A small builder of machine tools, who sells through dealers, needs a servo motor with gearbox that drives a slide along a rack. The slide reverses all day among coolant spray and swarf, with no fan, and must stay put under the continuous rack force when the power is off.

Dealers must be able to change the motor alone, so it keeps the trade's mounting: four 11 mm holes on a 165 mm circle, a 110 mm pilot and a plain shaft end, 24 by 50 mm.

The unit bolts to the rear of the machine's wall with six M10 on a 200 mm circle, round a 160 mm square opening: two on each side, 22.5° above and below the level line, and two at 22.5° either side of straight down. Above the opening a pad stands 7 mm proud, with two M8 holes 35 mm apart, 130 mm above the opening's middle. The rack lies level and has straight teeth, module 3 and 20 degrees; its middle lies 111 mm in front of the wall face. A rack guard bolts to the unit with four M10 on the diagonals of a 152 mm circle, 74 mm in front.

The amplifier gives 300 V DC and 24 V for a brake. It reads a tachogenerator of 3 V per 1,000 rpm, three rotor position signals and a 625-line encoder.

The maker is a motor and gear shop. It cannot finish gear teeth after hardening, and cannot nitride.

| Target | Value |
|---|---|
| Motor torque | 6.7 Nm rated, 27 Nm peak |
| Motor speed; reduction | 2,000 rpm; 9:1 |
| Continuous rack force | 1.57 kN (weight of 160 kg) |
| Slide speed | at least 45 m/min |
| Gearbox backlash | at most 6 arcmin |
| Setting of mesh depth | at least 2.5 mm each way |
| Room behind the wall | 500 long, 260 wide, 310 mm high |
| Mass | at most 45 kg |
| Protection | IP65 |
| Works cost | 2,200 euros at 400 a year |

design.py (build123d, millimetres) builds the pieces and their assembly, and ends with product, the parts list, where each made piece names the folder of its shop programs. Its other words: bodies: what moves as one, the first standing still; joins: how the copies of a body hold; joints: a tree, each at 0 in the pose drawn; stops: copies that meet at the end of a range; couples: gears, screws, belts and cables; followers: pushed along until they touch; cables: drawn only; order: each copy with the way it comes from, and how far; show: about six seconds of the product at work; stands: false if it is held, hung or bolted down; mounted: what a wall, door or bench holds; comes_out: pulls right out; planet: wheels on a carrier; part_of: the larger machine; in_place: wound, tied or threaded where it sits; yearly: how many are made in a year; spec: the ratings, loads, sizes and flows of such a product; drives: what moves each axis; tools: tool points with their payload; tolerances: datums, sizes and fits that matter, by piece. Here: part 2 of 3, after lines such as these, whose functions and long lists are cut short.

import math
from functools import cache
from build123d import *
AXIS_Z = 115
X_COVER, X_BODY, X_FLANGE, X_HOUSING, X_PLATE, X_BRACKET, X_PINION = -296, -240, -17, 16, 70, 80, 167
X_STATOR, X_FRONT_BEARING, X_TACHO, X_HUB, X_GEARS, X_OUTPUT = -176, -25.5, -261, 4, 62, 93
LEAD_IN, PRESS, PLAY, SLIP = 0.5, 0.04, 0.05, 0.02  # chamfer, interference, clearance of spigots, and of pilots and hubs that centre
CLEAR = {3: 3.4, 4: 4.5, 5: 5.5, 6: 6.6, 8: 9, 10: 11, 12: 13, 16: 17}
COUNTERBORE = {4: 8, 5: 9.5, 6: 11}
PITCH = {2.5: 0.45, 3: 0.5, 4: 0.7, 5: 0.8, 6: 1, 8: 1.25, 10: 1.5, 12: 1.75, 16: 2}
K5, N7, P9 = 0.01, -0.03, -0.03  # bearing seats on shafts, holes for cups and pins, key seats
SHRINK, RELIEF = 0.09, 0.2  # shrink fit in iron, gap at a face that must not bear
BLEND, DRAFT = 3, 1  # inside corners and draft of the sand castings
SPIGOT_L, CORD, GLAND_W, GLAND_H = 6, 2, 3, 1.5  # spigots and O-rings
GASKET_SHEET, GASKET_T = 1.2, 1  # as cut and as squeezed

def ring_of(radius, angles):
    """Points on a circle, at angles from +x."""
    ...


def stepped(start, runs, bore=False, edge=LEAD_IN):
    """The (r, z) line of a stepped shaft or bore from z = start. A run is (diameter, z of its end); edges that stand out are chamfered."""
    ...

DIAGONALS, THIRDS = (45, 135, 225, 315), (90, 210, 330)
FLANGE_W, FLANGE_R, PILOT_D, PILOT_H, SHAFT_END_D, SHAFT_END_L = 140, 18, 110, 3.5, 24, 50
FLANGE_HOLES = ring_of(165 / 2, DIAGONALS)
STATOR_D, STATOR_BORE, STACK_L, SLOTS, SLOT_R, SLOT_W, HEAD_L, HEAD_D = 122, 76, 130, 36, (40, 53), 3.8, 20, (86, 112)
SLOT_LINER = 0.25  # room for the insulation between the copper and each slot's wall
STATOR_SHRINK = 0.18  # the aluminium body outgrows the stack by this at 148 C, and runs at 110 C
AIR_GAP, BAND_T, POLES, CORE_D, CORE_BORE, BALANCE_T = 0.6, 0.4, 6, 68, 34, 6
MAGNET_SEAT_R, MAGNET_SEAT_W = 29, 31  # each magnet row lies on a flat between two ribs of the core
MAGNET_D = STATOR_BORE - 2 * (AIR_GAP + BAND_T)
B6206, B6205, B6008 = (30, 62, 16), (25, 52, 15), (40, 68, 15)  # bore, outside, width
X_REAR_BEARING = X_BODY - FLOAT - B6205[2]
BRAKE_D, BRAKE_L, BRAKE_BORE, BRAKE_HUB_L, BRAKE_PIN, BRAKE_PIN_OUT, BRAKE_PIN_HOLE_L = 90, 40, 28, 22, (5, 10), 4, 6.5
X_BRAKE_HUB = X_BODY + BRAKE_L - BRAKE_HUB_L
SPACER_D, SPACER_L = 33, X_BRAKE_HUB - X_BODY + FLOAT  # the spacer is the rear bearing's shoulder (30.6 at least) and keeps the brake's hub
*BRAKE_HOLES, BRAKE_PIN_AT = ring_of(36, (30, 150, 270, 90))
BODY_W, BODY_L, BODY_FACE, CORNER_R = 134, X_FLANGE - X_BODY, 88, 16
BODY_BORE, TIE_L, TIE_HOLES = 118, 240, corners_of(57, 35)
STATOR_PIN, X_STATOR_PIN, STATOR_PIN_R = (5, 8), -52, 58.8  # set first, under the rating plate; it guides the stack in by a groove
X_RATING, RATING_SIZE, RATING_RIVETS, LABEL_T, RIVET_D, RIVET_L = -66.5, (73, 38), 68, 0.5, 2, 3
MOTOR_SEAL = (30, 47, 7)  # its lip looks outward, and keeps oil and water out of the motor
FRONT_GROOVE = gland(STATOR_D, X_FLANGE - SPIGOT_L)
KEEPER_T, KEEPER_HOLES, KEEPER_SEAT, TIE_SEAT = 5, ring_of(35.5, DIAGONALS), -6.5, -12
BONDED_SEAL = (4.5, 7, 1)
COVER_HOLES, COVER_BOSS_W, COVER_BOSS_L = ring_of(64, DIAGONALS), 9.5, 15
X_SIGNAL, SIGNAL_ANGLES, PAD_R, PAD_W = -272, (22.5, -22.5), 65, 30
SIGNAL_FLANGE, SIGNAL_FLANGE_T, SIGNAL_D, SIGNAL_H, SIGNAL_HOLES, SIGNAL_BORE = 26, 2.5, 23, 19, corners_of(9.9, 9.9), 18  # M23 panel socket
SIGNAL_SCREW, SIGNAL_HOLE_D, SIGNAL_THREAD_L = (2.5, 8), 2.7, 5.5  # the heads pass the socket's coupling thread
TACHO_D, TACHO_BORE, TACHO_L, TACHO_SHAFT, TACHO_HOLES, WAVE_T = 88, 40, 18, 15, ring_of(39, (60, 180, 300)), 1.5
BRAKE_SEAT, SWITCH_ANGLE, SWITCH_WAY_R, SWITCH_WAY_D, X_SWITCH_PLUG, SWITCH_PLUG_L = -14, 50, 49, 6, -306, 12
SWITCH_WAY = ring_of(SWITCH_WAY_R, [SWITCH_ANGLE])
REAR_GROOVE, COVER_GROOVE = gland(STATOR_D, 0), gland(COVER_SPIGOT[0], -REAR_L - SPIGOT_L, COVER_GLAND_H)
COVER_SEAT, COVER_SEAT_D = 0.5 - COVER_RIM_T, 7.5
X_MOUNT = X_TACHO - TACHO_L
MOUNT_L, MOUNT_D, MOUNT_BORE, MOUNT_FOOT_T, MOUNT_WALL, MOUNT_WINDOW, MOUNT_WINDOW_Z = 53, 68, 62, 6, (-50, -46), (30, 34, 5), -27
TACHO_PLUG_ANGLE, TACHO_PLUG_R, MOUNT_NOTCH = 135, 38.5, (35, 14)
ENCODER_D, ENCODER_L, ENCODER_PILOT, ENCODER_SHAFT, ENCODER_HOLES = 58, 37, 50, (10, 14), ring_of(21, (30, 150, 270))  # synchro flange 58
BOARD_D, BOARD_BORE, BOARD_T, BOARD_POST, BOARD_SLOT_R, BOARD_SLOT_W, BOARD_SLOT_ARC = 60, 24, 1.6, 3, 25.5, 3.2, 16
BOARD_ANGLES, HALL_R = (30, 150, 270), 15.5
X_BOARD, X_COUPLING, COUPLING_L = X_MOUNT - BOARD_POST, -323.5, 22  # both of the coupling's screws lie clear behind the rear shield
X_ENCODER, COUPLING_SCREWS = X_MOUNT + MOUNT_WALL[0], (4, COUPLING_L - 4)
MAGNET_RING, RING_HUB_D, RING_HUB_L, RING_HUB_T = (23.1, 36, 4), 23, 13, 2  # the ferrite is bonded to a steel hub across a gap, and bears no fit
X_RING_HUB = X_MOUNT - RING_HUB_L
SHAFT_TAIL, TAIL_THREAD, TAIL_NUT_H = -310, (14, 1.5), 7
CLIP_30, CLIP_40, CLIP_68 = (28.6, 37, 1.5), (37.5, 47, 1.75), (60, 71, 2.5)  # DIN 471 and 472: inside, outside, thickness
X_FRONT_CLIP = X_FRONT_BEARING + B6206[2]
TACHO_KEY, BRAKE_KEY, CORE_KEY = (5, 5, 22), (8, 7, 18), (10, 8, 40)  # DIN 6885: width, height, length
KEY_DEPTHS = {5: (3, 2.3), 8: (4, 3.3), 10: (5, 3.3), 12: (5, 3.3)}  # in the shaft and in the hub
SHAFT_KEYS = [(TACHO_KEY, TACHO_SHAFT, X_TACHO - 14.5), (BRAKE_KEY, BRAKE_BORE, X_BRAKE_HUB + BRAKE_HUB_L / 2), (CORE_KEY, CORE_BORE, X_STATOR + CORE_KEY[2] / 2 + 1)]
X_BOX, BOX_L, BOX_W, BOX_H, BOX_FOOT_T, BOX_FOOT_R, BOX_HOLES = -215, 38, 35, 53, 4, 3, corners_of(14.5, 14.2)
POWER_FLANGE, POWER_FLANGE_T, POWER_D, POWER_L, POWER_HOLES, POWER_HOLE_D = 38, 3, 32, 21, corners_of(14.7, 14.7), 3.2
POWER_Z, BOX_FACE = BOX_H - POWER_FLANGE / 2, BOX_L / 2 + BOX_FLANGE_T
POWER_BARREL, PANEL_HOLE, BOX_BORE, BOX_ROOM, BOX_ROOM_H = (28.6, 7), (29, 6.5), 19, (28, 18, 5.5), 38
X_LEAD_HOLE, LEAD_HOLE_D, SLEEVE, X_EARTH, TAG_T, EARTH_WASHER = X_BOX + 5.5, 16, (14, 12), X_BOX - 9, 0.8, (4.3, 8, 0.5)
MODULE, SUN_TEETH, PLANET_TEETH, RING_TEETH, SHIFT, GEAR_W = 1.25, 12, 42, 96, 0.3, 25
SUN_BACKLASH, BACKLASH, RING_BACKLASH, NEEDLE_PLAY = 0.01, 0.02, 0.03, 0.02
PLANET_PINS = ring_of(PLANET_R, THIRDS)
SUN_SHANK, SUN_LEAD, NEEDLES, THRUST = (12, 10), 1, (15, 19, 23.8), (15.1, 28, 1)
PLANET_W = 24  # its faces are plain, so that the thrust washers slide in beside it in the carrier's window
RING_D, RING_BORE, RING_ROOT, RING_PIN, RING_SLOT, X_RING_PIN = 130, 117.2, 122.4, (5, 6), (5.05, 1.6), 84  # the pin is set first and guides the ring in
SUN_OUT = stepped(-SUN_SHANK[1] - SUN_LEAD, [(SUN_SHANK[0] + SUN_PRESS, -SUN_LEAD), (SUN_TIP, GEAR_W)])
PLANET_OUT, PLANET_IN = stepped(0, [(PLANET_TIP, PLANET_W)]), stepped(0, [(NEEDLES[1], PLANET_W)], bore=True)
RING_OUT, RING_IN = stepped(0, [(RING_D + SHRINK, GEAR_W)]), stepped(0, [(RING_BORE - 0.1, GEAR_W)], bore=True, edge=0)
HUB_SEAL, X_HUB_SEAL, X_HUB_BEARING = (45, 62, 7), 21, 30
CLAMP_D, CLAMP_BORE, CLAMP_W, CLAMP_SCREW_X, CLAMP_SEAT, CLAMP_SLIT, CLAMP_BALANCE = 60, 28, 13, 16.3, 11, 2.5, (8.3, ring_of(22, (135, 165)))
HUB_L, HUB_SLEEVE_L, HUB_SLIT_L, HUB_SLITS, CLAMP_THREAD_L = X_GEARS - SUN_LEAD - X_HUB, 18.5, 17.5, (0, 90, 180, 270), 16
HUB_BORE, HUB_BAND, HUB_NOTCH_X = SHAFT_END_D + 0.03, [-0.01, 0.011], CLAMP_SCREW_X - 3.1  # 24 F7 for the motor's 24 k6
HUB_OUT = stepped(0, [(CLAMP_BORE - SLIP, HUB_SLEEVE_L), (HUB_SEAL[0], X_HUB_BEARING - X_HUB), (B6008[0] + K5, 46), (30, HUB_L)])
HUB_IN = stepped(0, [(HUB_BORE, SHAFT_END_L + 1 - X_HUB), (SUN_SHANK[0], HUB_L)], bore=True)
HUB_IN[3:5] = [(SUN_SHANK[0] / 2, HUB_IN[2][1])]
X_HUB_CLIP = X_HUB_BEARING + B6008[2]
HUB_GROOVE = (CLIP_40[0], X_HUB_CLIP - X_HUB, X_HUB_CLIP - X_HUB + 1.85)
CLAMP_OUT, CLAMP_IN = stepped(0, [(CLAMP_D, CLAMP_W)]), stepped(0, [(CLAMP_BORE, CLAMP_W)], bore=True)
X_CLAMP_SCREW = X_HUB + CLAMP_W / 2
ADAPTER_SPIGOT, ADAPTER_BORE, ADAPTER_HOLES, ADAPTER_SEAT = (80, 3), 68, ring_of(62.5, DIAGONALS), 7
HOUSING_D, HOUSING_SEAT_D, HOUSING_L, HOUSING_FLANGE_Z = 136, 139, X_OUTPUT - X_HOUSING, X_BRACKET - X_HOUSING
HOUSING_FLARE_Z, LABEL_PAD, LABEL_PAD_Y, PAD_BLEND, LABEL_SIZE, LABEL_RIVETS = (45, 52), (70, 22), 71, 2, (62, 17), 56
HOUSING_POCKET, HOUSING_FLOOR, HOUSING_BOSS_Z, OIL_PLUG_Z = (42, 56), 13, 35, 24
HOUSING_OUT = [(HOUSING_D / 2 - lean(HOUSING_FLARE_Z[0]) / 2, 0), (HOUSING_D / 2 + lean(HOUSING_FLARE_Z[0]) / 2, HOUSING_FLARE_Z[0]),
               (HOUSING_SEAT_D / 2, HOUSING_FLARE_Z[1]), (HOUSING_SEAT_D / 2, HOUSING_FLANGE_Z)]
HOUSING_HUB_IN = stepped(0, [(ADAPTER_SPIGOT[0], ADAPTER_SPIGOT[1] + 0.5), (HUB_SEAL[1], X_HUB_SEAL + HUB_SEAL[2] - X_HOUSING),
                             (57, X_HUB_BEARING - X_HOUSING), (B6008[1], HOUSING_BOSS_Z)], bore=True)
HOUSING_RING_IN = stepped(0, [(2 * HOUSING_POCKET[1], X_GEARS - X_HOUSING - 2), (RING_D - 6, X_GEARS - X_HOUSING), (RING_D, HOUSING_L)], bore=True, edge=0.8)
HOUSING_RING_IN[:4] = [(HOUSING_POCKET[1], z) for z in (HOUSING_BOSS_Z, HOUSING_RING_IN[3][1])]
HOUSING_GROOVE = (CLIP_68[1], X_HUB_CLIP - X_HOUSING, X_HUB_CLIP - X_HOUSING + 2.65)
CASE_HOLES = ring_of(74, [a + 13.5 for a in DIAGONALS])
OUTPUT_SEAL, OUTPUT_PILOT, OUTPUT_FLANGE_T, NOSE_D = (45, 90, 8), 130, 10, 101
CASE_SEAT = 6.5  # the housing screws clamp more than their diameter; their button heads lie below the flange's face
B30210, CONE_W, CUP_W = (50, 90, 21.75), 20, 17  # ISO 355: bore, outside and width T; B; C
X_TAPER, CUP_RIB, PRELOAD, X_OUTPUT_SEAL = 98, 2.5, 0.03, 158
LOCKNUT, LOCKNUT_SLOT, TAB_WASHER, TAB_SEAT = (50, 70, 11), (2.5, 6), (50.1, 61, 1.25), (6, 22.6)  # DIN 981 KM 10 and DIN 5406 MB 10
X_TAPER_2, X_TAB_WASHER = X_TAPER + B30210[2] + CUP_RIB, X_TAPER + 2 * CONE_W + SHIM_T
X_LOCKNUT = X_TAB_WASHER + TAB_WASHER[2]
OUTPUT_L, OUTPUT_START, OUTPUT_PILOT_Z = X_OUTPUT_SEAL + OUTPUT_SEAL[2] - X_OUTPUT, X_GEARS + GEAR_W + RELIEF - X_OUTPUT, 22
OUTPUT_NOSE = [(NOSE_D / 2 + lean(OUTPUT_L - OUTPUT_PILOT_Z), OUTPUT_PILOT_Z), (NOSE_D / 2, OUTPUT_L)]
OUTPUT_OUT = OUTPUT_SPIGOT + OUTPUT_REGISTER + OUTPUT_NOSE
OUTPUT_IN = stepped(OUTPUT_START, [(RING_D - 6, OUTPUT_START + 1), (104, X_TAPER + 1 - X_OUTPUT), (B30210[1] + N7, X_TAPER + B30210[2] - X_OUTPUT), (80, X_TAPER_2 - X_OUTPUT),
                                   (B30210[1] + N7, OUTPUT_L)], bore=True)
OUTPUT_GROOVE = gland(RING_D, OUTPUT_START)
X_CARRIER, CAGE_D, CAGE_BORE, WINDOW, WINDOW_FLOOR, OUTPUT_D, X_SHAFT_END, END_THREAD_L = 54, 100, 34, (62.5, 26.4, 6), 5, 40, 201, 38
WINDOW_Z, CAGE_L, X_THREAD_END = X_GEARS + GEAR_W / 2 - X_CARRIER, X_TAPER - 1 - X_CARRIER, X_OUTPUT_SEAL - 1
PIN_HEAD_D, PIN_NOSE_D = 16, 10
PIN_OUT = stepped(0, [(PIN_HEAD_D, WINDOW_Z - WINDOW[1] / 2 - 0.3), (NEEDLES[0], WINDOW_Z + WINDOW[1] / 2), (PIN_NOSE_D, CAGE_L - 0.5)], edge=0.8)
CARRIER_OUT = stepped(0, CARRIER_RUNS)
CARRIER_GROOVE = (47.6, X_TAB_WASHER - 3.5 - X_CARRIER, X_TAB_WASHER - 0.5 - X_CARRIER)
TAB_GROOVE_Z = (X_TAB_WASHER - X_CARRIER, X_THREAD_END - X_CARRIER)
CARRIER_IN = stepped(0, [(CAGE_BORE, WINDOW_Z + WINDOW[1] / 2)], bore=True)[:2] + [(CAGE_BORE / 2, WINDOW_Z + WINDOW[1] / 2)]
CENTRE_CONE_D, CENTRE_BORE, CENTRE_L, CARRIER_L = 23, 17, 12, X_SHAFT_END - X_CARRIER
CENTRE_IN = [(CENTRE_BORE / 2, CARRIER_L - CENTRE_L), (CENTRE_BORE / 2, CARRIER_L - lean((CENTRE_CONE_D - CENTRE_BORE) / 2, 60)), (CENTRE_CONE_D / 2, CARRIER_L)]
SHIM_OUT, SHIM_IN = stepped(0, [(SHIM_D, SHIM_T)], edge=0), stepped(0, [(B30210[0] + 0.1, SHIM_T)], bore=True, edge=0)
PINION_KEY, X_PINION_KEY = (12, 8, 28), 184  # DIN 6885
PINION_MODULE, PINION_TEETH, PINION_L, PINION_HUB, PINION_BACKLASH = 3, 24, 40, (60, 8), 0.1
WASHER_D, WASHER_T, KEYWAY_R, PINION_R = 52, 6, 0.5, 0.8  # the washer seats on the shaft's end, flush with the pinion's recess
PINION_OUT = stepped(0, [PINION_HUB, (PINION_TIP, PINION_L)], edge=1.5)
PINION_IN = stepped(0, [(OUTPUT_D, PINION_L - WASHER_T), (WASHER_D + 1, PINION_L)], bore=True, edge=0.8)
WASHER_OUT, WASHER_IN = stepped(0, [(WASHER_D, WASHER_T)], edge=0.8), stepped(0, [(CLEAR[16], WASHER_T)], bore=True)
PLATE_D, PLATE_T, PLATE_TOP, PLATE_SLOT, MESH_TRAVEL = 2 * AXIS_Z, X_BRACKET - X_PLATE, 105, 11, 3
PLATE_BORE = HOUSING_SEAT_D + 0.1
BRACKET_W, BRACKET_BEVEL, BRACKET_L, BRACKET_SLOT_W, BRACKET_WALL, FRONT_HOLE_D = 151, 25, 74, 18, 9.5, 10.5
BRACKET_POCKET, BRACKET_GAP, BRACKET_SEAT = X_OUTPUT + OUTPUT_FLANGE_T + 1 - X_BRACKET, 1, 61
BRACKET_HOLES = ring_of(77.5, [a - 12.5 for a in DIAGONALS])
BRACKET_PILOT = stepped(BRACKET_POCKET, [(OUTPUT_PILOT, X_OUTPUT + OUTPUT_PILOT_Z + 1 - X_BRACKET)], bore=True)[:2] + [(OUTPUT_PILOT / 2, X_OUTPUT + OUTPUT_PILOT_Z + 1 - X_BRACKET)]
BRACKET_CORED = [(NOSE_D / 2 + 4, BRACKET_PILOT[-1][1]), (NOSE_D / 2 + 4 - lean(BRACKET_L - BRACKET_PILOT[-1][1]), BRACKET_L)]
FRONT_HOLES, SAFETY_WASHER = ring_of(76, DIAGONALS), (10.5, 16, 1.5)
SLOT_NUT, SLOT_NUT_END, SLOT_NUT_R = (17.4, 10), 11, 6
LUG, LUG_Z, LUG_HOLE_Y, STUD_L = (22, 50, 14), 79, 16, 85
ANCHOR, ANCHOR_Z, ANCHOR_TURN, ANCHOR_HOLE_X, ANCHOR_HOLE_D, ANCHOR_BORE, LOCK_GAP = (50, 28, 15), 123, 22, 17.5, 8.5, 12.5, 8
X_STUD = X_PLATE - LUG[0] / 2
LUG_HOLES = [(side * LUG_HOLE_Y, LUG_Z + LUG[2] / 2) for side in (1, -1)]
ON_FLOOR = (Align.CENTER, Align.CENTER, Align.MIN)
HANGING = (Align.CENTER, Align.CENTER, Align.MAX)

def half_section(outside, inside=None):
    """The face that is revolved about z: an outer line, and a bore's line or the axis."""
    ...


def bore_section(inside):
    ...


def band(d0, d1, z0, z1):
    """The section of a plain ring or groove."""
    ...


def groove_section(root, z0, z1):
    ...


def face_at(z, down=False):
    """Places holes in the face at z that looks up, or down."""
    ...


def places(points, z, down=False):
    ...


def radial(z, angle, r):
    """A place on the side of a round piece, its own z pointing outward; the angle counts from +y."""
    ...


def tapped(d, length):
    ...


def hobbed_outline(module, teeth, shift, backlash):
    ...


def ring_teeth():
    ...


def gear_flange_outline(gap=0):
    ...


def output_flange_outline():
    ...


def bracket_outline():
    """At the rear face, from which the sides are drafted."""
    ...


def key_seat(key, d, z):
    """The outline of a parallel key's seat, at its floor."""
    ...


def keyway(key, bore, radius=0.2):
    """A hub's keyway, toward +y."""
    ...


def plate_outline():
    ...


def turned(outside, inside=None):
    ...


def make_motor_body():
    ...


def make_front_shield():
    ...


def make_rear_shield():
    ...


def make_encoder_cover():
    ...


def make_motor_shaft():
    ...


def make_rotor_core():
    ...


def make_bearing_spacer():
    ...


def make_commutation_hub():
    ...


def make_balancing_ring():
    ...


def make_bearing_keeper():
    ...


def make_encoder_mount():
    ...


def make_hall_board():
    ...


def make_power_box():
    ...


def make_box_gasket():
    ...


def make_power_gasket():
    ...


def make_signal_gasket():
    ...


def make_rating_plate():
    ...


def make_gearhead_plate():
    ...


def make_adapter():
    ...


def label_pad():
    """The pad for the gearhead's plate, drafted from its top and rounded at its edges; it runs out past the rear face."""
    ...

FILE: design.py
def labelled_barrel(line):
    """The gear housing's barrel with the pad blended into it."""
    start = line[0][1]
    with BuildPart() as barrel:
        revolve(half_section(line), Axis.Z)
        add(label_pad())
        split(bisect_by=Plane.XY.offset(start))
        fillet([edge for edge in barrel.edges() if start + 1 < edge.center().Z < LABEL_PAD[1] + 1 and edge.center().Y > 0
                and math.hypot(edge.center().X, edge.center().Y) < HOUSING_SEAT_D / 2], PAD_BLEND)
    return barrel.part


def oil_room():
    with BuildSketch(Plane.XZ) as room:
        with Locations((HOUSING_POCKET[0], HOUSING_FLOOR)):
            Rectangle(HOUSING_POCKET[1] - HOUSING_POCKET[0], HOUSING_BOSS_Z + BLEND - HOUSING_FLOOR, align=Align.MIN)
        fillet(room.vertices().group_by(Axis.Y)[0], BLEND)
    return room.sketch


def make_gear_housing():
    with BuildPart() as housing:
        add(labelled_barrel(HOUSING_OUT))
        extrude(Pos(0, 0, HOUSING_FLANGE_Z) * gear_flange_outline(), HOUSING_L - HOUSING_FLANGE_Z, dir=(0, 0, 1))
        revolve(oil_room(), Axis.Z, mode=Mode.SUBTRACT)
        revolve(bore_section(HOUSING_HUB_IN), Axis.Z, mode=Mode.SUBTRACT)
        revolve(bore_section(HOUSING_RING_IN), Axis.Z, mode=Mode.SUBTRACT)
        revolve(band(B6008[1] - 2, *HOUSING_GROOVE), Axis.Z, mode=Mode.SUBTRACT)
        with Locations(*places(ADAPTER_HOLES, 0, down=True)):
            add(tapped(6, 13), mode=Mode.SUBTRACT)
        with Locations(*places(FLANGE_HOLES, HOUSING_L)):
            Hole(CLEAR[10] / 2, HOUSING_L - HOUSING_FLANGE_Z)
        with Locations(*places(CASE_HOLES, HOUSING_L)):
            Hole(6 / 2, HOUSING_L - HOUSING_FLANGE_Z)
        with Locations(radial(X_RING_PIN - X_HOUSING, 180, HOUSING_SEAT_D / 2)):
            Hole((RING_PIN[0] + N7) / 2, 6)
        with Locations(radial(OIL_PLUG_Z, 180, HOUSING_SEAT_D / 2)):
            Hole(10 / 2, 18)
        with Locations(radial(LABEL_PAD[1] / 2, 0, LABEL_PAD_Y)):
            with GridLocations(LABEL_RIVETS, 0, 2, 1):
                Cylinder(RIVET_D / 2, RIVET_L + 0.5, align=HANGING, mode=Mode.SUBTRACT)
    return housing.part


def make_output_housing():
    with BuildPart() as housing:
        with BuildSketch(Plane.XZ) as section:
            Polygon(*OUTPUT_OUT, (0, OUTPUT_L), (0, OUTPUT_START), align=None)
            fillet(section.vertices().sort_by_distance(OUTPUT_NOSE[0])[0], BLEND)
        revolve(axis=Axis.Z)
        extrude(output_flange_outline(), OUTPUT_FLANGE_T, dir=(0, 0, 1))
        revolve(bore_section(OUTPUT_IN), Axis.Z, mode=Mode.SUBTRACT)
        revolve(groove_section(*OUTPUT_GROOVE), Axis.Z, mode=Mode.SUBTRACT)
        with Locations(*places(CASE_HOLES, OUTPUT_FLANGE_T)):
            CounterBoreHole(CLEAR[6] / 2, COUNTERBORE[6] / 2, OUTPUT_FLANGE_T - CASE_SEAT, depth=OUTPUT_FLANGE_T)
    return housing.part


def make_input_hub():
    with BuildPart() as hub:
        revolve(half_section(HUB_OUT, HUB_IN), Axis.Z)
        revolve(groove_section(*HUB_GROOVE), Axis.Z, mode=Mode.SUBTRACT)
        with Locations(*[Rot(0, 0, angle) for angle in HUB_SLITS[:2]]):
            Box(CLAMP_BORE + 2, CLAMP_SLIT, HUB_SLIT_L, align=ON_FLOOR, mode=Mode.SUBTRACT)
        with Locations((HUB_NOTCH_X, 0, CLAMP_W / 2)):
            Box(2, CLAMP_BORE, CLEAR[6], align=(Align.MIN, Align.CENTER, Align.CENTER), mode=Mode.SUBTRACT)
    return hub.part


def make_clamp_ring():
    with BuildPart() as ring:
        revolve(half_section(CLAMP_OUT, CLAMP_IN), Axis.Z)
        Box(CLAMP_D, CLAMP_SLIT, CLAMP_W, align=(Align.MIN, Align.CENTER, Align.MIN), mode=Mode.SUBTRACT)
        with Locations(*CLAMP_BALANCE[1]):
            Hole(CLAMP_BALANCE[0] / 2)
        with Locations(Pos(CLAMP_SCREW_X, -CLAMP_SEAT, CLAMP_W / 2) * Rot(90, 0, 0)):
            Cylinder(10.5 / 2, CLAMP_D, align=ON_FLOOR, mode=Mode.SUBTRACT)
            Cylinder(CLEAR[6] / 2, CLAMP_SEAT, align=HANGING, mode=Mode.SUBTRACT)
            add(tapped(6, CLAMP_SEAT + CLAMP_THREAD_L), mode=Mode.SUBTRACT)
    return ring.part


def make_sun_gear():
    with BuildPart() as sun:
        extrude(hobbed_outline(MODULE, SUN_TEETH, SHIFT, SUN_BACKLASH), GEAR_W + SUN_SHANK[1], dir=(0, 0, 1), both=True)
        revolve(half_section(SUN_OUT), Axis.Z, mode=Mode.INTERSECT)
    return sun.part


def make_planet_gear():
    with BuildPart() as planet:
        extrude(hobbed_outline(MODULE, PLANET_TEETH, -SHIFT, BACKLASH), PLANET_W, dir=(0, 0, 1))
        revolve(half_section(PLANET_OUT, PLANET_IN), Axis.Z, mode=Mode.INTERSECT)
    return planet.part


def make_ring_gear():
    with BuildPart() as ring:
        revolve(half_section(RING_OUT), Axis.Z)
        extrude(ring_teeth(), GEAR_W, dir=(0, 0, 1), mode=Mode.SUBTRACT)
        with Locations(radial(GEAR_W / 2, 180, RING_D / 2 - RING_SLOT[1])):
            Box(RING_SLOT[0], GEAR_W, 5, align=ON_FLOOR, mode=Mode.SUBTRACT)
    return ring.part


def make_planet_pin():
    return turned(PIN_OUT)


def make_carrier():
    with BuildPart() as carrier:
        revolve(half_section(CARRIER_OUT), Axis.Z)
        revolve(bore_section(CARRIER_IN), Axis.Z, mode=Mode.SUBTRACT)
        revolve(groove_section(*CARRIER_GROOVE), Axis.Z, mode=Mode.SUBTRACT)
        with BuildSketch(*[Plane(radial(WINDOW_Z, angle - 90, WINDOW_FLOOR)) for angle in THIRDS]):
            RectangleRounded(*WINDOW)
        extrude(amount=CAGE_D / 2, mode=Mode.SUBTRACT)
        with Locations(*PLANET_PINS):
            Cylinder((PIN_HEAD_D + N7) / 2, WINDOW_Z, align=ON_FLOOR, mode=Mode.SUBTRACT)
            Cylinder((PIN_NOSE_D + N7) / 2, CAGE_L, align=ON_FLOOR, mode=Mode.SUBTRACT)
        extrude(key_seat(PINION_KEY, OUTPUT_D, X_PINION_KEY - X_CARRIER), PINION_KEY[1], mode=Mode.SUBTRACT)
        with BuildSketch(Plane(radial(sum(TAB_GROOVE_Z) / 2, 0, TAB_SEAT[1]))):
            SlotCenterToCenter(TAB_GROOVE_Z[1] - TAB_GROOVE_Z[0], TAB_SEAT[0], rotation=90)
        extrude(amount=3, mode=Mode.SUBTRACT)
        with Locations((0, 0, CARRIER_L)):
            add(tapped(16, END_THREAD_L), mode=Mode.SUBTRACT)
        revolve(bore_section(CENTRE_IN), Axis.Z, mode=Mode.SUBTRACT)
    return carrier.part


def make_bearing_shim():
    return turned(SHIM_OUT, SHIM_IN)


# ================================================================ Pinion and mounting
def make_pinion():
    with BuildPart() as pinion:
        extrude(hobbed_outline(PINION_MODULE, PINION_TEETH, 0, PINION_BACKLASH), PINION_L, dir=(0, 0, 1))
        with BuildSketch(Plane.XZ) as blank:
            Polygon(*PINION_OUT, *PINION_IN[::-1], align=None)
            corners = [(PINION_HUB[0] / 2, PINION_HUB[1]), (WASHER_D / 2, PINION_L - WASHER_T)]
            fillet([blank.vertices().sort_by_distance(corner)[0] for corner in corners], PINION_R)
        revolve(axis=Axis.Z, mode=Mode.INTERSECT)
        extrude(keyway(PINION_KEY, OUTPUT_D, KEYWAY_R), PINION_L, dir=(0, 0, 1), mode=Mode.SUBTRACT)
    return pinion.part


def make_end_washer():
    return turned(WASHER_OUT, WASHER_IN)


def make_mounting_plate():
    with BuildPart() as plate:
        extrude(plate_outline(), PLATE_T, dir=(0, 0, 1))
        Hole(PLATE_BORE / 2)
        with Locations(*FLANGE_HOLES):
            Hole(10 / 2)
        with Locations(*LUG_HOLES):
            Hole(8 / 2)
        with Locations(*BRACKET_HOLES):
            Hole(6 / 2)
    return plate.part


def make_bracket():
    with BuildPart() as bracket:
        extrude(bracket_outline(), BRACKET_L, dir=(0, 0, 1), taper=DRAFT)
        extrude(gear_flange_outline(BRACKET_GAP), BRACKET_POCKET, dir=(0, 0, 1), mode=Mode.SUBTRACT)
        revolve(bore_section(BRACKET_PILOT + BRACKET_CORED), Axis.Z, mode=Mode.SUBTRACT)
        with BuildSketch():
            for angle, (x, y) in zip(DIAGONALS, FRONT_HOLES):
                with Locations(Pos(x, y) * Rot(0, 0, angle) * Pos(10, 0)):
                    SlotCenterToCenter(20, BRACKET_SLOT_W)
        extrude(amount=BRACKET_L - BRACKET_WALL, mode=Mode.SUBTRACT)
        with Locations(*FRONT_HOLES):
            Hole(FRONT_HOLE_D / 2)
        with Locations(*places(BRACKET_HOLES, BRACKET_L)):
            CounterBoreHole(CLEAR[6] / 2, COUNTERBORE[6] / 2, BRACKET_L - BRACKET_SEAT)
    return bracket.part


def slot_nut_outline():
    """Round at the slot's bottom, with flats that bear on its walls."""
    with BuildSketch() as outline:
        Rectangle(SLOT_NUT_END, SLOT_NUT[0], align=(Align.MIN, Align.CENTER))
        fillet(outline.vertices().group_by(Axis.X)[-1], SLOT_NUT_R)
        Circle(SLOT_NUT[0] / 2)
    return outline.sketch


def make_slot_nut():
    with BuildPart() as nut:
        extrude(slot_nut_outline(), SLOT_NUT[1], dir=(0, 0, 1))
        Hole(10 / 2)
    return nut.part


def make_adjuster_lug():
    with BuildPart() as lug:
        Box(*LUG, align=ON_FLOOR)
        Hole(12 / 2)
        with Locations(*[Pos(0, y, LUG[2] / 2) * Rot(0, 90, 0) for y, _ in LUG_HOLES]):
            Cylinder(CLEAR[8] / 2, LUG[0], mode=Mode.SUBTRACT)
    return lug.part


def make_anchor_block():
    with BuildPart() as block:
        Box(*ANCHOR, align=ON_FLOOR)
        Hole(ANCHOR_BORE / 2)
        with Locations(*[Pos(side * ANCHOR_HOLE_X, 0, ANCHOR[2] / 2) * Rot(90, 0, 0) for side in (1, -1)]):
            Cylinder(ANCHOR_HOLE_D / 2, ANCHOR[1], mode=Mode.SUBTRACT)
    return block.part


# ================================================================ Bought parts
CAP_HEAD = {2.5: (4.5, 2), 3: (5.5, 2.5), 4: (7, 3), 5: (8.5, 4), 6: (10, 5), 10: (16, 8)}  # ISO 4762: head, key
BUTTON_HEAD = {6: (4, 2.1, [(5.25, 0), (5.25, 0.5), (4.75, 1.3), (3.6, 2.5), (2.4, 3.3)]),  # ISO 7380: key, its depth, the head's (r, z) line
               10: (6, 3.5, [(8.75, 0), (8.75, 0.8), (7.9, 2.2), (6, 4.1), (3.6, 5.5)])}
HEX_HEAD = {8: (13, 5.3), 10: (16, 6.4), 12: (18, 7.5), 14: (21, 8.8), 16: (24, 10)}  # ISO 4017: flats, height

NUT_H, THIN_NUT_H, WASHER_10, WASHER_12 = 10.8, 6, (10.5, 20, 2), (13, 24, 2.5)


def shank(d, length):
    tip = min(0.12 * d, 0.6)
    return [(d / 2 - tip, -length), (d / 2, tip - length), (d / 2, 0)]


def hexagon(flats, z):
    return Pos(0, 0, z) * Face(Wire.make_polygon(ring_of(flats / math.sqrt(3), range(0, 360, 60))))


def crowned(flats, height):
    """The turned outline that chamfers a hexagon's corners."""
    corner = flats / math.sqrt(3) + 0.01
    rise = 0.8 * (corner - flats / 2)
    return [(flats / 2 - 0.01, 0), (corner, rise), (corner, height - rise), (flats / 2 - 0.01, height)]


@cache
def cap_screw(d, length):
    head, key = CAP_HEAD[d]
    with BuildPart() as screw:
        revolve(half_section(shank(d, length) + [(head / 2, 0), (head / 2, 0.9 * d), (head / 2 - 0.09 * d, d)]), Axis.Z)
        extrude(hexagon(key, d), 0.55 * d, dir=(0, 0, -1), mode=Mode.SUBTRACT)
    return screw.part


def button_screw(d, length):
    key, depth, dome = BUTTON_HEAD[d]
    with BuildPart() as screw:
        revolve(half_section(shank(d, length) + dome), Axis.Z)
        extrude(hexagon(key, dome[-1][1]), depth, dir=(0, 0, -1), mode=Mode.SUBTRACT)
    return screw.part


@cache
def hex_bolt(d, length):
    flats, height = HEX_HEAD[d]
    with BuildPart() as bolt:
        extrude(hexagon(flats, 0), height, dir=(0, 0, 1))
        revolve(half_section(crowned(flats, height)), Axis.Z, mode=Mode.INTERSECT)
        revolve(half_section(shank(d, length)), Axis.Z)
    return bolt.part


@cache
def hex_nut(d, height):
    flats = HEX_HEAD[d][0]
    with BuildPart() as nut:
        extrude(hexagon(flats, 0), height, dir=(0, 0, 1))
        revolve(half_section(crowned(flats, height), [(d / 2, 0), (d / 2, height)]), Axis.Z, mode=Mode.INTERSECT)
    return nut.part


def set_screw(d, length):
    with BuildPart() as screw:
        revolve(half_section(shank(d, length)), Axis.Z)
        extrude(hexagon(d / 2, 0), 0.39 * d, dir=(0, 0, -1), mode=Mode.SUBTRACT)
    return screw.part


@cache
def plain_ring(bore, outside, width, edge=0):
    if edge:
        return turned(stepped(0, [(outside, width)], edge=edge), stepped(0, [(bore, width)], bore=True, edge=edge))
    return turned([(outside / 2, 0), (outside / 2, width)], [(bore / 2, 0), (bore / 2, width)])


def locknut():
    with BuildPart() as nut:
        revolve(half_section(stepped(0, [(LOCKNUT[1], LOCKNUT[2])], edge=3), [(LOCKNUT[0] / 2, 0), (LOCKNUT[0] / 2, LOCKNUT[2])]), Axis.Z)
        with PolarLocations(LOCKNUT[1] / 2, 4):
            Box(2 * LOCKNUT_SLOT[0], LOCKNUT_SLOT[1], LOCKNUT[2], align=ON_FLOOR, mode=Mode.SUBTRACT)
    return nut.part


def tab_washer():
    """Its inner tab lies in the shaft's groove; one outer tab is bent into the tightened nut's slot."""
    bore, _, thickness = TAB_WASHER
    bend, outward = LOCKNUT[1] / 2 - LOCKNUT_SLOT[0] + 0.1, (Align.CENTER, Align.MIN, Align.MIN)
    with BuildPart() as washer:  # without its spare tabs
        add(plain_ring(*TAB_WASHER))
        with Locations((0, TAB_SEAT[1] + 0.1)):
            Box(TAB_SEAT[0] - 0.2, bend - TAB_SEAT[1], thickness, align=outward)
        with Locations((0, bend)):
            Box(TAB_SEAT[0] - 0.2, thickness, 5, align=outward)
    return washer.part


def circlip(inside, outside, thickness):
    with BuildPart() as clip:  # without its lugs
        revolve(band(inside, outside, 0, thickness), Axis.Z)
        Box(outside, 3, thickness, align=(Align.MIN, Align.CENTER, Align.MIN), mode=Mode.SUBTRACT)
    return clip.part


def parallel_key(width, height, length):
    with BuildPart() as key:
        with BuildSketch():
            SlotOverall(length, width, rotation=90)
        extrude(amount=height)
    return key.part


def drive_rivet():
    return turned([(0.8, -RIVET_L), (RIVET_D / 2 + 0.01, 0.3 - RIVET_L), (RIVET_D / 2 + 0.01, 0), (2, 0), (1.7, 0.7), (0.8, 1.2)])


def o_ring(bore):
    with BuildPart() as ring:
        Torus((bore + CORD) / 2, CORD / 2)
    return ring.part


def lip_seal(shaft, outside, width):
    """Its closed back lies on z = 0; the lip leans toward the oil."""
    r, rim = shaft / 2, outside / 2
    return turned([(rim - 0.5, 0), (rim, 0.5), (rim, width), (rim - 2, width), (rim - 2, 2), (r + 3, 2), (r + 3, width - 1), (r + 1, width - 1)],
                  [(r + 1, 0), (r + 1, width - 4), (r, width - 3), (r, width - 2)])


def ball_bearing(bore, outside, width):
    """Inner ring with its raceway, and outer ring with seals and the row of balls, drawn as one ring."""
    shoulder, ball = bore + 0.32 * (outside - bore), 0.29 * (outside - bore)
    with BuildPart() as inner:
        add(plain_ring(bore, shoulder, width, 0.6))
        with Locations((0, 0, width / 2)):
            Torus((bore + outside) / 4, ball / 2 + SLIP, mode=Mode.SUBTRACT)
    with BuildPart() as outer:
        add(plain_ring(shoulder + 0.1, outside, width, 0.6))
        with Locations((0, 0, width / 2)):
            Torus((bore + outside) / 4, ball / 2)
    return inner.part, outer.part


def taper_bearing(bore, outside, width):
    """Cone with rollers, and cup; the cone's large end lies on z = 0."""
    def raceway(z, gap=0):
        return outside / 2 - 2.5 - 0.28 * z + gap, z

    cone = turned([(bore / 2 + 10, 0), raceway(2), raceway(CONE_W - 1), (bore / 2 + 6, CONE_W)], stepped(0, [(bore, CONE_W)], bore=True, edge=1))
    cup = turned(stepped(width - CUP_W, [(outside, width)], edge=1), [raceway(width - CUP_W, 0.05), raceway(width, 0.05)])
    return cone, cup


def header(width):
    """The keyed socket of a unit's plug, its mouth toward +z."""
    with BuildPart() as shroud:
        Box(width, 4.5, 6, align=ON_FLOOR)
        with Locations((0, 0, 6)):
            Box(width - 1.2, 3.3, 4.5, align=HANGING, mode=Mode.SUBTRACT)
            Box(1.5, 3, 4.5, align=(Align.CENTER, Align.MIN, Align.MAX), mode=Mode.SUBTRACT)
    return shroud.part


def inline_plug():
    with BuildPart() as plug:  # plug and socket as one
        Box(4.5, 3.5, SWITCH_PLUG_L, align=HANGING)
        Hole(1)
    return plug.part


def stator_slots(clearance=0):
    with BuildSketch() as slots:
        with PolarLocations(sum(SLOT_R) / 2, SLOTS):
            Rectangle(SLOT_R[1] - SLOT_R[0] - clearance, SLOT_W - clearance)
    return slots.sketch


def stator_stack():
    with BuildPart() as stack:  # its laminations are drawn as one block, and the slots' skew is left out
        with BuildSketch():
            Circle((STATOR_D + STATOR_SHRINK) / 2)
            Circle(STATOR_BORE / 2, mode=Mode.SUBTRACT)
            add(stator_slots(), mode=Mode.SUBTRACT)
            with PolarLocations(SLOT_R[0], SLOTS):
                Rectangle(6, 2, mode=Mode.SUBTRACT)
            with Locations((0, STATOR_PIN_R - RELIEF)):
                Rectangle(STATOR_PIN[0] + PLAY, 5, align=(Align.CENTER, Align.MIN), mode=Mode.SUBTRACT)
        extrude(amount=STACK_L)
    return stack.part


def stator_winding():
    inner, outer = (d / 2 for d in HEAD_D)
    head = [(SLOT_R[0] - 0.5, 0), (outer - 2, 0), (outer, 4), (outer, HEAD_L - 5), (outer - 4, HEAD_L), (inner + 4, HEAD_L), (inner, HEAD_L - 5), (inner, 6)]
    with BuildPart() as winding:
        extrude(stator_slots(2 * SLOT_LINER), STACK_L, dir=(0, 0, 1))
        revolve(Plane.XZ * Face(Wire.make_polygon([(r, STACK_L + z) for r, z in head])), Axis.Z)
        revolve(Plane.XZ * Face(Wire.make_polygon([(r, -z) for r, z in head])), Axis.Z)
    return winding.part


def thermal_switch():
    with BuildPart() as switch:
        Cylinder(3.5, 3.5, align=HANGING)
    return switch.part


def rotor_magnet():
    with BuildPart() as magnet:
        with BuildSketch():
            with Locations((MAGNET_SEAT_R + 0.02, 0)):
                Rectangle(10, MAGNET_SEAT_W - RELIEF, align=(Align.MIN, Align.CENTER))
            Circle(MAGNET_D / 2, mode=Mode.INTERSECT)
        extrude(amount=STACK_L)
    return magnet.part


BRAKE_PLUG = (14, BRAKE_D / 2 + 2)  # where its socket's mouth lies along the brake and above the shaft


def brake_body():
    """Magnet, coil, springs, armature and pressure plate round the friction disc."""
    with BuildPart() as body:
        revolve(half_section(stepped(0, [(BRAKE_D - PLAY, BRAKE_L)]), [(22, 0), (22, 28), (39, 28), (39, 34.4), (22, 34.4), (22, BRAKE_L)]), Axis.Z)
        with Locations(*places(BRAKE_HOLES, 0, down=True)):
            Hole(5 / 2, 14)
        with Locations(BRAKE_PIN_AT):
            Cylinder(BRAKE_PIN[0] / 2 + 0.05, BRAKE_PIN_OUT + 1, align=ON_FLOOR, mode=Mode.SUBTRACT)
        with Locations((0, BRAKE_PLUG[1], BRAKE_PLUG[0] - 6)):
            add(header(6))
    return body.part


def brake_hub():
    disc = 28.2 - (BRAKE_L - BRAKE_HUB_L)
    with BuildPart() as hub:
        revolve(half_section([(20, 0), (20, disc), (38, disc), (38, disc + 6), (20, disc + 6), (20, BRAKE_HUB_L)],
                             stepped(0, [(BRAKE_BORE, BRAKE_HUB_L)], bore=True)), Axis.Z)
        extrude(keyway(BRAKE_KEY, BRAKE_BORE), BRAKE_HUB_L, dir=(0, 0, 1), mode=Mode.SUBTRACT)
    return hub.part


BOARD_SCREWS = [(-x, y) for x, y in ring_of(BOARD_SLOT_R, BOARD_ANGLES)]


def tacho_stator():
    with BuildPart() as stator:
        add(plain_ring(TACHO_BORE, TACHO_D - PLAY, TACHO_L, LEAD_IN))
        with Locations(*TACHO_HOLES):
            Hole(CLEAR[4] / 2)
        with Locations(*places(BOARD_SCREWS, -BOARD_POST, down=True)):
            Cylinder(3.25, BOARD_POST, align=HANGING)
            Cylinder(3 / 2, 9, align=HANGING, mode=Mode.SUBTRACT)
        with Locations(Rot(0, 0, TACHO_PLUG_ANGLE - 90) * Pos(0, TACHO_PLUG_R + 1) * face_at(0, down=True)):
            add(header(8))
    return stator.part


def tacho_rotor():
    with BuildPart() as rotor:
        add(plain_ring(TACHO_SHAFT, TACHO_BORE - 1, TACHO_L, LEAD_IN))
        extrude(keyway(TACHO_KEY, TACHO_SHAFT), TACHO_L, dir=(0, 0, 1), mode=Mode.SUBTRACT)
    return rotor.part


ENCODER_PLUG_Z = -22


def encoder_body():
    with BuildPart() as body:
        revolve(half_section(stepped(-ENCODER_L, [(ENCODER_D, -4), (ENCODER_PILOT - PLAY, 0)])), Axis.Z)
        Cylinder(ENCODER_SHAFT[0] / 2 + 0.03, 20, align=HANGING, mode=Mode.SUBTRACT)
        with Locations(*ENCODER_HOLES):
            Cylinder(4 / 2, 9, align=HANGING, mode=Mode.SUBTRACT)
        with Locations(radial(ENCODER_PLUG_Z, SIGNAL_ANGLES[1], ENCODER_D / 2 - 1)):
            add(header(12))
    return body.part


def bellows_coupling():
    folds = [(9.5 + 2 * (k % 2), 7 + k) for k in range(1, COUPLING_L - 14)]
    outside = [(12, 0), (12, 7), (9.5, 7), *folds, (9.5, COUPLING_L - 7), (12, COUPLING_L - 7), (12, COUPLING_L)]
    with BuildPart() as coupling:
        revolve(half_section(outside, stepped(0, [(ENCODER_SHAFT[0], COUPLING_L)], bore=True)), Axis.Z)
        with Locations(*[radial(z, 0, 12) for z in COUPLING_SCREWS]):
            Hole(4 / 2, 9)
    return coupling.part


def socket(flange, thickness, holes, hole_d, shell, tail, pins, pin_d, earth=()):
    """A flanged panel socket with a key and pins; shell is its outer (r, z) line. An earth pin stands longer, and makes first."""
    mouth, top = shell[-1][0] - 1.5, shell[-1][1]
    with BuildPart() as plug:
        with BuildSketch():
            RectangleRounded(flange, flange, 2.5)
            with Locations(*holes):
                Circle(hole_d / 2, mode=Mode.SUBTRACT)
        extrude(amount=thickness)
        revolve(half_section(shell), Axis.Z)
        Cylinder(tail[0] / 2, tail[1], align=HANGING)
        with Locations((0, 0, top - 12)):
            Cylinder(mouth, 12, align=ON_FLOOR, mode=Mode.SUBTRACT)
            with Locations(*pins):
                Cylinder(pin_d / 2, 9, align=ON_FLOOR)
            for spot in earth:
                with Locations(spot):
                    Cylinder(pin_d / 2, 11, align=ON_FLOOR)
            with Locations((0, mouth)):
                Box(2, 2, 11, align=ON_FLOOR)
    return plug.part


def power_socket():
    r = POWER_D / 2
    shell = [(r - 1, POWER_FLANGE_T), (r - 1, POWER_FLANGE_T + 2), (r, POWER_FLANGE_T + 3), (r, POWER_L - 1), (r - 1, POWER_L)]
    return socket(POWER_FLANGE, POWER_FLANGE_T, POWER_HOLES, POWER_HOLE_D, shell, POWER_BARREL, ring_of(8, range(0, 360, 45)), 2.4, earth=[(0, 0)])


def signal_socket():
    r = SIGNAL_D / 2
    shell = [(r - 1, SIGNAL_FLANGE_T), (r - 1, 7), (r, 7.5), (r, 12), (r - 0.6, 12.5), (r - 0.6, 13.5), (r - 0.3, 14), (r - 0.3, SIGNAL_H - 0.4), (r - 0.7, SIGNAL_H)]
    return socket(SIGNAL_FLANGE, SIGNAL_FLANGE_T, SIGNAL_HOLES, SIGNAL_HOLE_D, shell, (SIGNAL_BORE - 0.4, 4), ring_of(6.3, range(10, 370, 40)) + ring_of(2.4, THIRDS), 1)


def earth_tag():
    with BuildPart() as tag:
        with BuildSketch():
            Circle(4)
            Rectangle(3.5, 8, align=(Align.CENTER, Align.MIN))
            Circle(4.3 / 2, mode=Mode.SUBTRACT)
        extrude(amount=TAG_T)
    return tag.part


# ================================================================ Assembly
def at(x):
    """On the shaft's axis at a station."""
    return Plane.YZ.offset(x).location * Pos(0, AXIS_Z)


def above(x, height):
    return Pos(x, 0, AXIS_Z + height)


def xyz(place):
    return [round(v, 2) for v in place.position]


FLIP, SQUEEZED = Rot(180, 0, 0), Pos(0, 0, (GASKET_T - GASKET_SHEET) / 2)
BOX_AT = above(X_BOX, BODY_W / 2)
POWER_AT = BOX_AT * Plane.YZ.offset(BOX_FACE).location * Pos(0, POWER_Z)
EARTH_AT = above(X_EARTH, BODY_W / 2)
KEYS_AT = [at(x) * radial(0, 0, d / 2 - KEY_DEPTHS[key[0]][0]) for key, d, x in [*SHAFT_KEYS, (PINION_KEY, OUTPUT_D, X_PINION_KEY)]]
SIGNAL_AT = [at(X_SIGNAL) * radial(0, angle, PAD_R) for angle in SIGNAL_ANGLES]
RATING_AT = above(X_RATING, BODY_W / 2)
LABEL_AT = at(X_HOUSING + LABEL_PAD[1] / 2) * radial(0, 0, LABEL_PAD_Y)
RIVETS_AT = [plate * Pos(side * span / 2, 0, LABEL_T) for plate, span in ((RATING_AT, RATING_RIVETS), (LABEL_AT, LABEL_RIVETS)) for side in (1, -1)]
SWITCH_AT = at(X_STATOR - HEAD_L) * Pos(*ring_of(sum(HEAD_D) / 4, [SWITCH_ANGLE])[0])
X_WINDOW = X_CARRIER + WINDOW_Z - WINDOW[1] / 2
X_FRONT = X_BRACKET + BRACKET_L

if __name__ == "__main__":
    front_inner, front_outer = ball_bearing(*B6206)
    rear_inner, rear_outer = ball_bearing(*B6205)
    hub_inner, hub_outer = ball_bearing(*B6008)
    cone, cup = taper_bearing(*B30210)
    balancing_ring, magnet, planet, pin, signal_gasket = make_balancing_ring(), rotor_magnet(), make_planet_gear(), make_planet_pin(), make_signal_gasket()
    signal, rivet, body_ring, flange_screw, slot_nut = signal_socket(), drive_rivet(), o_ring(FRONT_GROOVE[0]), button_screw(10, 25), make_slot_nut()
    housing_screw = button_screw(6, 16)
    stator_pin, brake_pin, ring_pin = (turned(stepped(0, [size])) for size in (STATOR_PIN, BRAKE_PIN, RING_PIN))

    assembly = Compound(children=[
        at(X_BODY) * make_motor_body(),  # Motor body-1
        at(0) * make_front_shield(),  # Front shield-1
        at(X_BODY) * make_rear_shield(),  # Rear shield-1
        at(X_COVER) * make_encoder_cover(),  # Encoder cover-1
        at(X_STATOR) * stator_stack(),  # Stator stack-1
        at(X_STATOR) * stator_winding(),  # Stator winding-1
        at(X_STATOR_PIN) * radial(0, 0, STATOR_PIN_R) * stator_pin,  # Stator pin-1
        SWITCH_AT * thermal_switch(),  # Thermal switch-1
        at(X_SWITCH_PLUG) * Pos(*SWITCH_WAY[0]) * inline_plug(),  # Switch plug-1
        at(0) * make_motor_shaft(),  # Motor shaft-1
        at(X_STATOR) * make_rotor_core(),  # Rotor core-1
        KEYS_AT[2] * parallel_key(*CORE_KEY),  # Core key-1
        *[at(x) * balancing_ring for x in (X_STATOR + STACK_L, X_STATOR - BALANCE_T)],  # Balancing ring
        *[at(X_STATOR) * Rot(0, 0, k * 360 / POLES) * magnet for k in range(POLES)],  # Rotor magnet
        at(X_STATOR) * plain_ring(MAGNET_D, MAGNET_D + 2 * BAND_T, STACK_L),  # Rotor band-1
        at(X_FRONT_BEARING) * front_inner,  # Front bearing inner-1
        at(X_FRONT_BEARING) * front_outer,  # Front bearing outer-1
        at(X_FRONT_CLIP) * circlip(*CLIP_30),  # Front circlip-1
        at(X_FRONT_BEARING - KEEPER_T) * make_bearing_keeper(),  # Bearing keeper-1
        *[at(0) * place * plain_ring(*BONDED_SEAL) for place in places(KEEPER_HOLES, KEEPER_SEAT)],  # Keeper seal
        *[at(0) * place * cap_screw(4, 25) for place in places(KEEPER_HOLES, KEEPER_SEAT + BONDED_SEAL[2])],  # Keeper screw
        at(-MOTOR_SEAL[2]) * lip_seal(*MOTOR_SEAL),  # Motor seal-1
        *[at(x) * body_ring for x in (X_FLANGE - SPIGOT_L / 2, X_BODY + SPIGOT_L / 2)],  # Body O-ring
        *[at(0) * place * cap_screw(6, TIE_L) for place in places(TIE_HOLES, TIE_SEAT)],  # Tie bolt
        at(X_BODY) * brake_body(),  # Brake body-1
        at(X_BRAKE_HUB) * brake_hub(),  # Brake hub-1
        KEYS_AT[1] * parallel_key(*BRAKE_KEY),  # Brake key-1
        at(X_BODY + BRAKE_PIN_OUT - BRAKE_PIN[1]) * Pos(*BRAKE_PIN_AT) * brake_pin,  # Brake pin-1
        at(X_BRAKE_HUB - SPACER_L) * make_bearing_spacer(),  # Bearing spacer-1
        *[at(X_BODY) * place * cap_screw(5, 25) for place in places(BRAKE_HOLES, BRAKE_SEAT, down=True)],  # Brake screw
        at(X_REAR_BEARING) * rear_inner,  # Rear bearing inner-1
        at(X_REAR_BEARING) * rear_outer,  # Rear bearing outer-1
        at(X_REAR_BEARING - WAVE_T) * plain_ring(43, B6205[1] - 1, WAVE_T),  # Wave washer-1
        at(X_MOUNT) * tacho_stator(),  # Tacho stator-1
        at(X_MOUNT) * tacho_rotor(),  # Tacho rotor-1
        KEYS_AT[0] * parallel_key(*TACHO_KEY),  # Tacho key-1
        at(X_BOARD) * Rot(0, 180, 0) * make_hall_board(),  # Hall board-1
        *[at(X_BOARD - BOARD_T) * place * cap_screw(3, 8) for place in places(BOARD_SCREWS, 0, down=True)],  # Board screw
        at(X_RING_HUB) * make_commutation_hub(),  # Commutation hub-1
        at(X_RING_HUB + RING_HUB_T) * plain_ring(*MAGNET_RING),  # Commutation ring-1
        at(X_RING_HUB - TAIL_NUT_H) * hex_nut(TAIL_THREAD[0], TAIL_NUT_H),  # Tail nut-1
        at(X_MOUNT) * make_encoder_mount(),  # Encoder mount-1
        *[at(X_MOUNT) * place * cap_screw(4, 35) for place in places(TACHO_HOLES, -MOUNT_FOOT_T, down=True)],  # Mount screw
        at(X_ENCODER) * encoder_body(),  # Encoder body-1
        at(X_ENCODER) * turned(stepped(-19.9, [ENCODER_SHAFT])),  # Encoder shaft-1
        *[at(X_MOUNT) * place * cap_screw(4, 10) for place in places(ENCODER_HOLES, MOUNT_WALL[1])],  # Encoder screw
        at(X_COUPLING) * bellows_coupling(),  # Encoder coupling-1
        *[at(X_COUPLING) * radial(z, 0, ENCODER_SHAFT[0] / 2 + 6) * set_screw(4, 6) for z in COUPLING_SCREWS],  # Coupling screw
        at(X_COVER - SPIGOT_L / 2) * o_ring(COVER_GROOVE[0]),  # Cover O-ring-1
        *[at(X_COVER) * place * cap_screw(4, 12) for place in places(COVER_HOLES, COVER_SEAT, down=True)],  # Cover screw
        *[place * SQUEEZED * signal_gasket for place in SIGNAL_AT],  # Signal gasket
        *[place * Pos(0, 0, GASKET_T) * signal for place in SIGNAL_AT],  # Signal socket
        *[place * hole * cap_screw(*SIGNAL_SCREW) for place in SIGNAL_AT for hole in places(SIGNAL_HOLES, GASKET_T + SIGNAL_FLANGE_T)],  # Signal screw
        above(X_LEAD_HOLE, BODY_BORE / 2) * plain_ring(SLEEVE[0], LEAD_HOLE_D - PLAY, SLEEVE[1]),  # Lead sleeve-1
        BOX_AT * SQUEEZED * make_box_gasket(),  # Box gasket-1
        BOX_AT * make_power_box(),  # Power box-1
        *[BOX_AT * hole * cap_screw(3, 10) for hole in places(BOX_HOLES, BOX_FOOT_T)],  # Box screw
        EARTH_AT * earth_tag(),  # Earth tag-1
        EARTH_AT * Pos(0, 0, TAG_T) * plain_ring(*EARTH_WASHER),  # Earth washer-1
        EARTH_AT * Pos(0, 0, TAG_T + EARTH_WASHER[2]) * cap_screw(4, 8),  # Earth screw-1
        POWER_AT * SQUEEZED * make_power_gasket(),  # Power gasket-1
        POWER_AT * Pos(0, 0, GASKET_T) * power_socket(),  # Power socket-1
        *[POWER_AT * hole * cap_screw(3, 10) for hole in places(POWER_HOLES, GASKET_T + POWER_FLANGE_T)],  # Power screw
        RATING_AT * make_rating_plate(),  # Rating plate-1
        LABEL_AT * make_gearhead_plate(),  # Gearhead plate-1
        *[place * rivet for place in RIVETS_AT],  # Drive rivet
        *[at(X_FLANGE) * place * cap_screw(10, 30) for place in places(FLANGE_HOLES, 0, down=True)],  # Motor screw
        at(0) * make_adapter(),  # Adapter-1
        *[at(0) * place * cap_screw(6, 20) for place in places(ADAPTER_HOLES, ADAPTER_SEAT, down=True)],  # Adapter screw
        at(X_CLAMP_SCREW) * Pos(CLAMP_SCREW_X, -FLANGE_W / 2) * Rot(90, 0, 0) * set_screw(8, 8),  # Access plug-1
        at(X_HOUSING) * make_gear_housing(),  # Gear housing-1
        at(X_HOUSING) * radial(OIL_PLUG_Z, 180, HOUSING_D / 2 - 0.5) * set_screw(10, 8),  # Oil plug-1
        at(X_HUB) * make_input_hub(),  # Input hub-1
        at(X_HUB) * make_clamp_ring(),  # Clamp ring-1
        at(X_CLAMP_SCREW) * Pos(CLAMP_SCREW_X, -CLAMP_SEAT) * Rot(90, 0, 0) * cap_screw(6, 25),  # Clamp screw-1
        at(X_HUB_SEAL) * lip_seal(*HUB_SEAL),  # Input seal-1
        at(X_HUB_BEARING) * hub_inner,  # Input bearing inner-1
        at(X_HUB_BEARING) * hub_outer,  # Input bearing outer-1
        at(X_HUB_CLIP) * circlip(*CLIP_40),  # Hub circlip-1
        at(X_HUB_CLIP) * circlip(*CLIP_68),  # Housing circlip-1
        at(X_GEARS) * make_sun_gear(),  # Sun gear-1
        at(X_GEARS) * make_ring_gear(),  # Ring gear-1
        at(X_RING_PIN) * radial(0, 180, HOUSING_SEAT_D / 2 - RING_PIN[1]) * ring_pin,  # Ring pin-1
        *[at(X_GEARS + (GEAR_W - PLANET_W) / 2) * Pos(*spot) * Rot(0, 0, angle + 180 / PLANET_TEETH) * planet for spot, angle in zip(PLANET_PINS, THIRDS)],  # Planet gear
        *[at(X_GEARS + (GEAR_W - NEEDLES[2]) / 2) * Pos(*spot) * plain_ring(NEEDLES[0] + NEEDLE_PLAY, *NEEDLES[1:]) for spot in PLANET_PINS],  # Needle cage
        *[at(x) * Pos(*spot) * plain_ring(*THRUST) for x in (X_WINDOW, X_WINDOW + WINDOW[1] - THRUST[2]) for spot in PLANET_PINS],  # Thrust washer
        *[at(X_CARRIER) * Pos(*spot) * pin for spot in PLANET_PINS],  # Planet pin
        at(X_CARRIER) * make_carrier(),  # Carrier-1
        at(X_OUTPUT) * make_output_housing(),  # Output housing-1
        at(X_OUTPUT + OUTPUT_START + SPIGOT_L / 2) * o_ring(OUTPUT_GROOVE[0]),  # Housing O-ring-1
        *[at(X_OUTPUT) * place * housing_screw for place in places(CASE_HOLES, CASE_SEAT)],  # Housing screw
        *[place * cone for place in (at(X_TAPER), at(X_TAB_WASHER) * FLIP)],  # Output bearing cone
        *[place * cup for place in (at(X_TAPER), at(X_TAPER_2 + B30210[2]) * FLIP)],  # Output bearing cup
        at(X_TAPER + CONE_W) * make_bearing_shim(),  # Bearing shim-1
        at(X_TAB_WASHER) * tab_washer(),  # Tab washer-1
        at(X_LOCKNUT) * locknut(),  # Locknut-1
        at(X_OUTPUT_SEAL + OUTPUT_SEAL[2]) * FLIP * lip_seal(*OUTPUT_SEAL),  # Output seal-1
        KEYS_AT[3] * parallel_key(*PINION_KEY),  # Pinion key-1
        at(X_PINION) * make_pinion(),  # Pinion-1
        at(X_PINION + PINION_L - WASHER_T) * make_end_washer(),  # End washer-1
        at(X_PINION + PINION_L) * hex_bolt(16, 40),  # Pinion bolt-1
        at(X_PLATE) * make_mounting_plate(),  # Mounting plate-1
        *[at(X_OUTPUT) * place * plain_ring(*SAFETY_WASHER) for place in places(FLANGE_HOLES, 0)],  # Flange washer
        *[at(X_OUTPUT) * place * flange_screw for place in places(FLANGE_HOLES, SAFETY_WASHER[2])],  # Flange screw
        at(X_BRACKET) * make_bracket(),  # Bracket-1
        *[at(X_BRACKET) * place * cap_screw(6, 70) for place in places(BRACKET_HOLES, BRACKET_SEAT)],  # Bracket screw
        *[at(X_FRONT) * place * plain_ring(*WASHER_10) for place in places(FRONT_HOLES, 0)],  # Front washer
        *[at(X_FRONT) * place * hex_bolt(10, 30) for place in places(FRONT_HOLES, WASHER_10[2])],  # Front bolt
        *[at(X_FRONT - BRACKET_WALL - SLOT_NUT[1]) * Pos(*spot) * Rot(0, 0, angle) * slot_nut for spot, angle in zip(FRONT_HOLES, DIAGONALS)],  # Slot nut
        above(X_STUD, LUG_Z) * make_adjuster_lug(),  # Adjuster lug-1
        *[at(X_PLATE - LUG[0]) * place * hex_bolt(8, 30) for place in places(LUG_HOLES, 0, down=True)],  # Lug bolt
        above(X_STUD, LUG_Z + STUD_L) * turned(stepped(-STUD_L, [(12, 0)], edge=1)),  # Adjuster stud-1
        above(X_STUD, LUG_Z + LUG[2]) * hex_nut(12, NUT_H),  # Stud nut-1
        above(X_STUD, ANCHOR_Z - WASHER_12[2] - THIN_NUT_H) * hex_nut(12, THIN_NUT_H),  # Setting nut-1
        above(X_STUD, ANCHOR_Z - WASHER_12[2]) * plain_ring(*WASHER_12),  # Setting washer-1
        above(X_STUD, ANCHOR_Z) * Rot(0, 0, ANCHOR_TURN) * make_anchor_block(),  # Anchor block-1
        above(X_STUD, ANCHOR_Z + ANCHOR[2] + LOCK_GAP) * hex_nut(12, THIN_NUT_H),  # Jam nut-1
    ])


# ================================================================ Product
MOTOR_PAINT, GEAR_PAINT, BROWN_PAINT, BLACK = "#2a2a30 paint", "#2c2d34 paint", "#5a4937 paint", "blackened steel"
FORWARD, BACK, UP, DOWN = [1, 0, 0], [-1, 0, 0], [0, 0, 1], [0, 0, -1]
RATED_NM, PEAK_NM, MOTOR_RPM, EFFICIENCY = 6.7, 27, 2000, 0.97


def made(name, material, finish, **more):
    return {name: {"folder": name.lower().replace(" ", "_"), "material": material, "finish": finish, **more}}


def bought(what, finish, material, grams, **more):
    return {"bought": what, "finish": finish, "material": material, "grams": grams, **more}


def standard(what, finish=BLACK):
    return {"bought": what, "finish": finish}


def threads(d, points, z0, z1, pitch=None):
    return [{"male": False, "d": d, "pitch": pitch or PITCH[d], "from": [x, y, z0], "to": [x, y, z1]} for x, y in points]


def fits(*rounds):
    """Round faces about a piece's z that are held to a band: (diameter, z, band)."""
    return {"features": [{"at": [d / 2, 0, z], "size": size} for d, z, size in rounds]}

def spigot_lands(d, start):
    return [(d, z, "js6") for z in (start + 1, start + SPIGOT_L - 1)]


def copies(name, count, first=1):
    return [f"{name}-{k}" for k in range(first, first + count)]


def put(names, way, travel):
    return {"put": [names] if isinstance(names, str) else names, "from": way, "travel": travel}


def outward(angle):
    """The direction away from the shaft, at an angle from +y toward +z."""
    return [0, *(round(v, 4) for v in ring_of(1, [angle])[0])]


def lead(d, finish, *points):
    return {"d": d, "finish": finish, "through": [["frame", [x, y, AXIS_Z + z], way] for x, y, z, way in points]}


def polar(x, angle, r, way):
    return (x, *(round(v, 1) for v in ring_of(r, [angle])[0]), way)
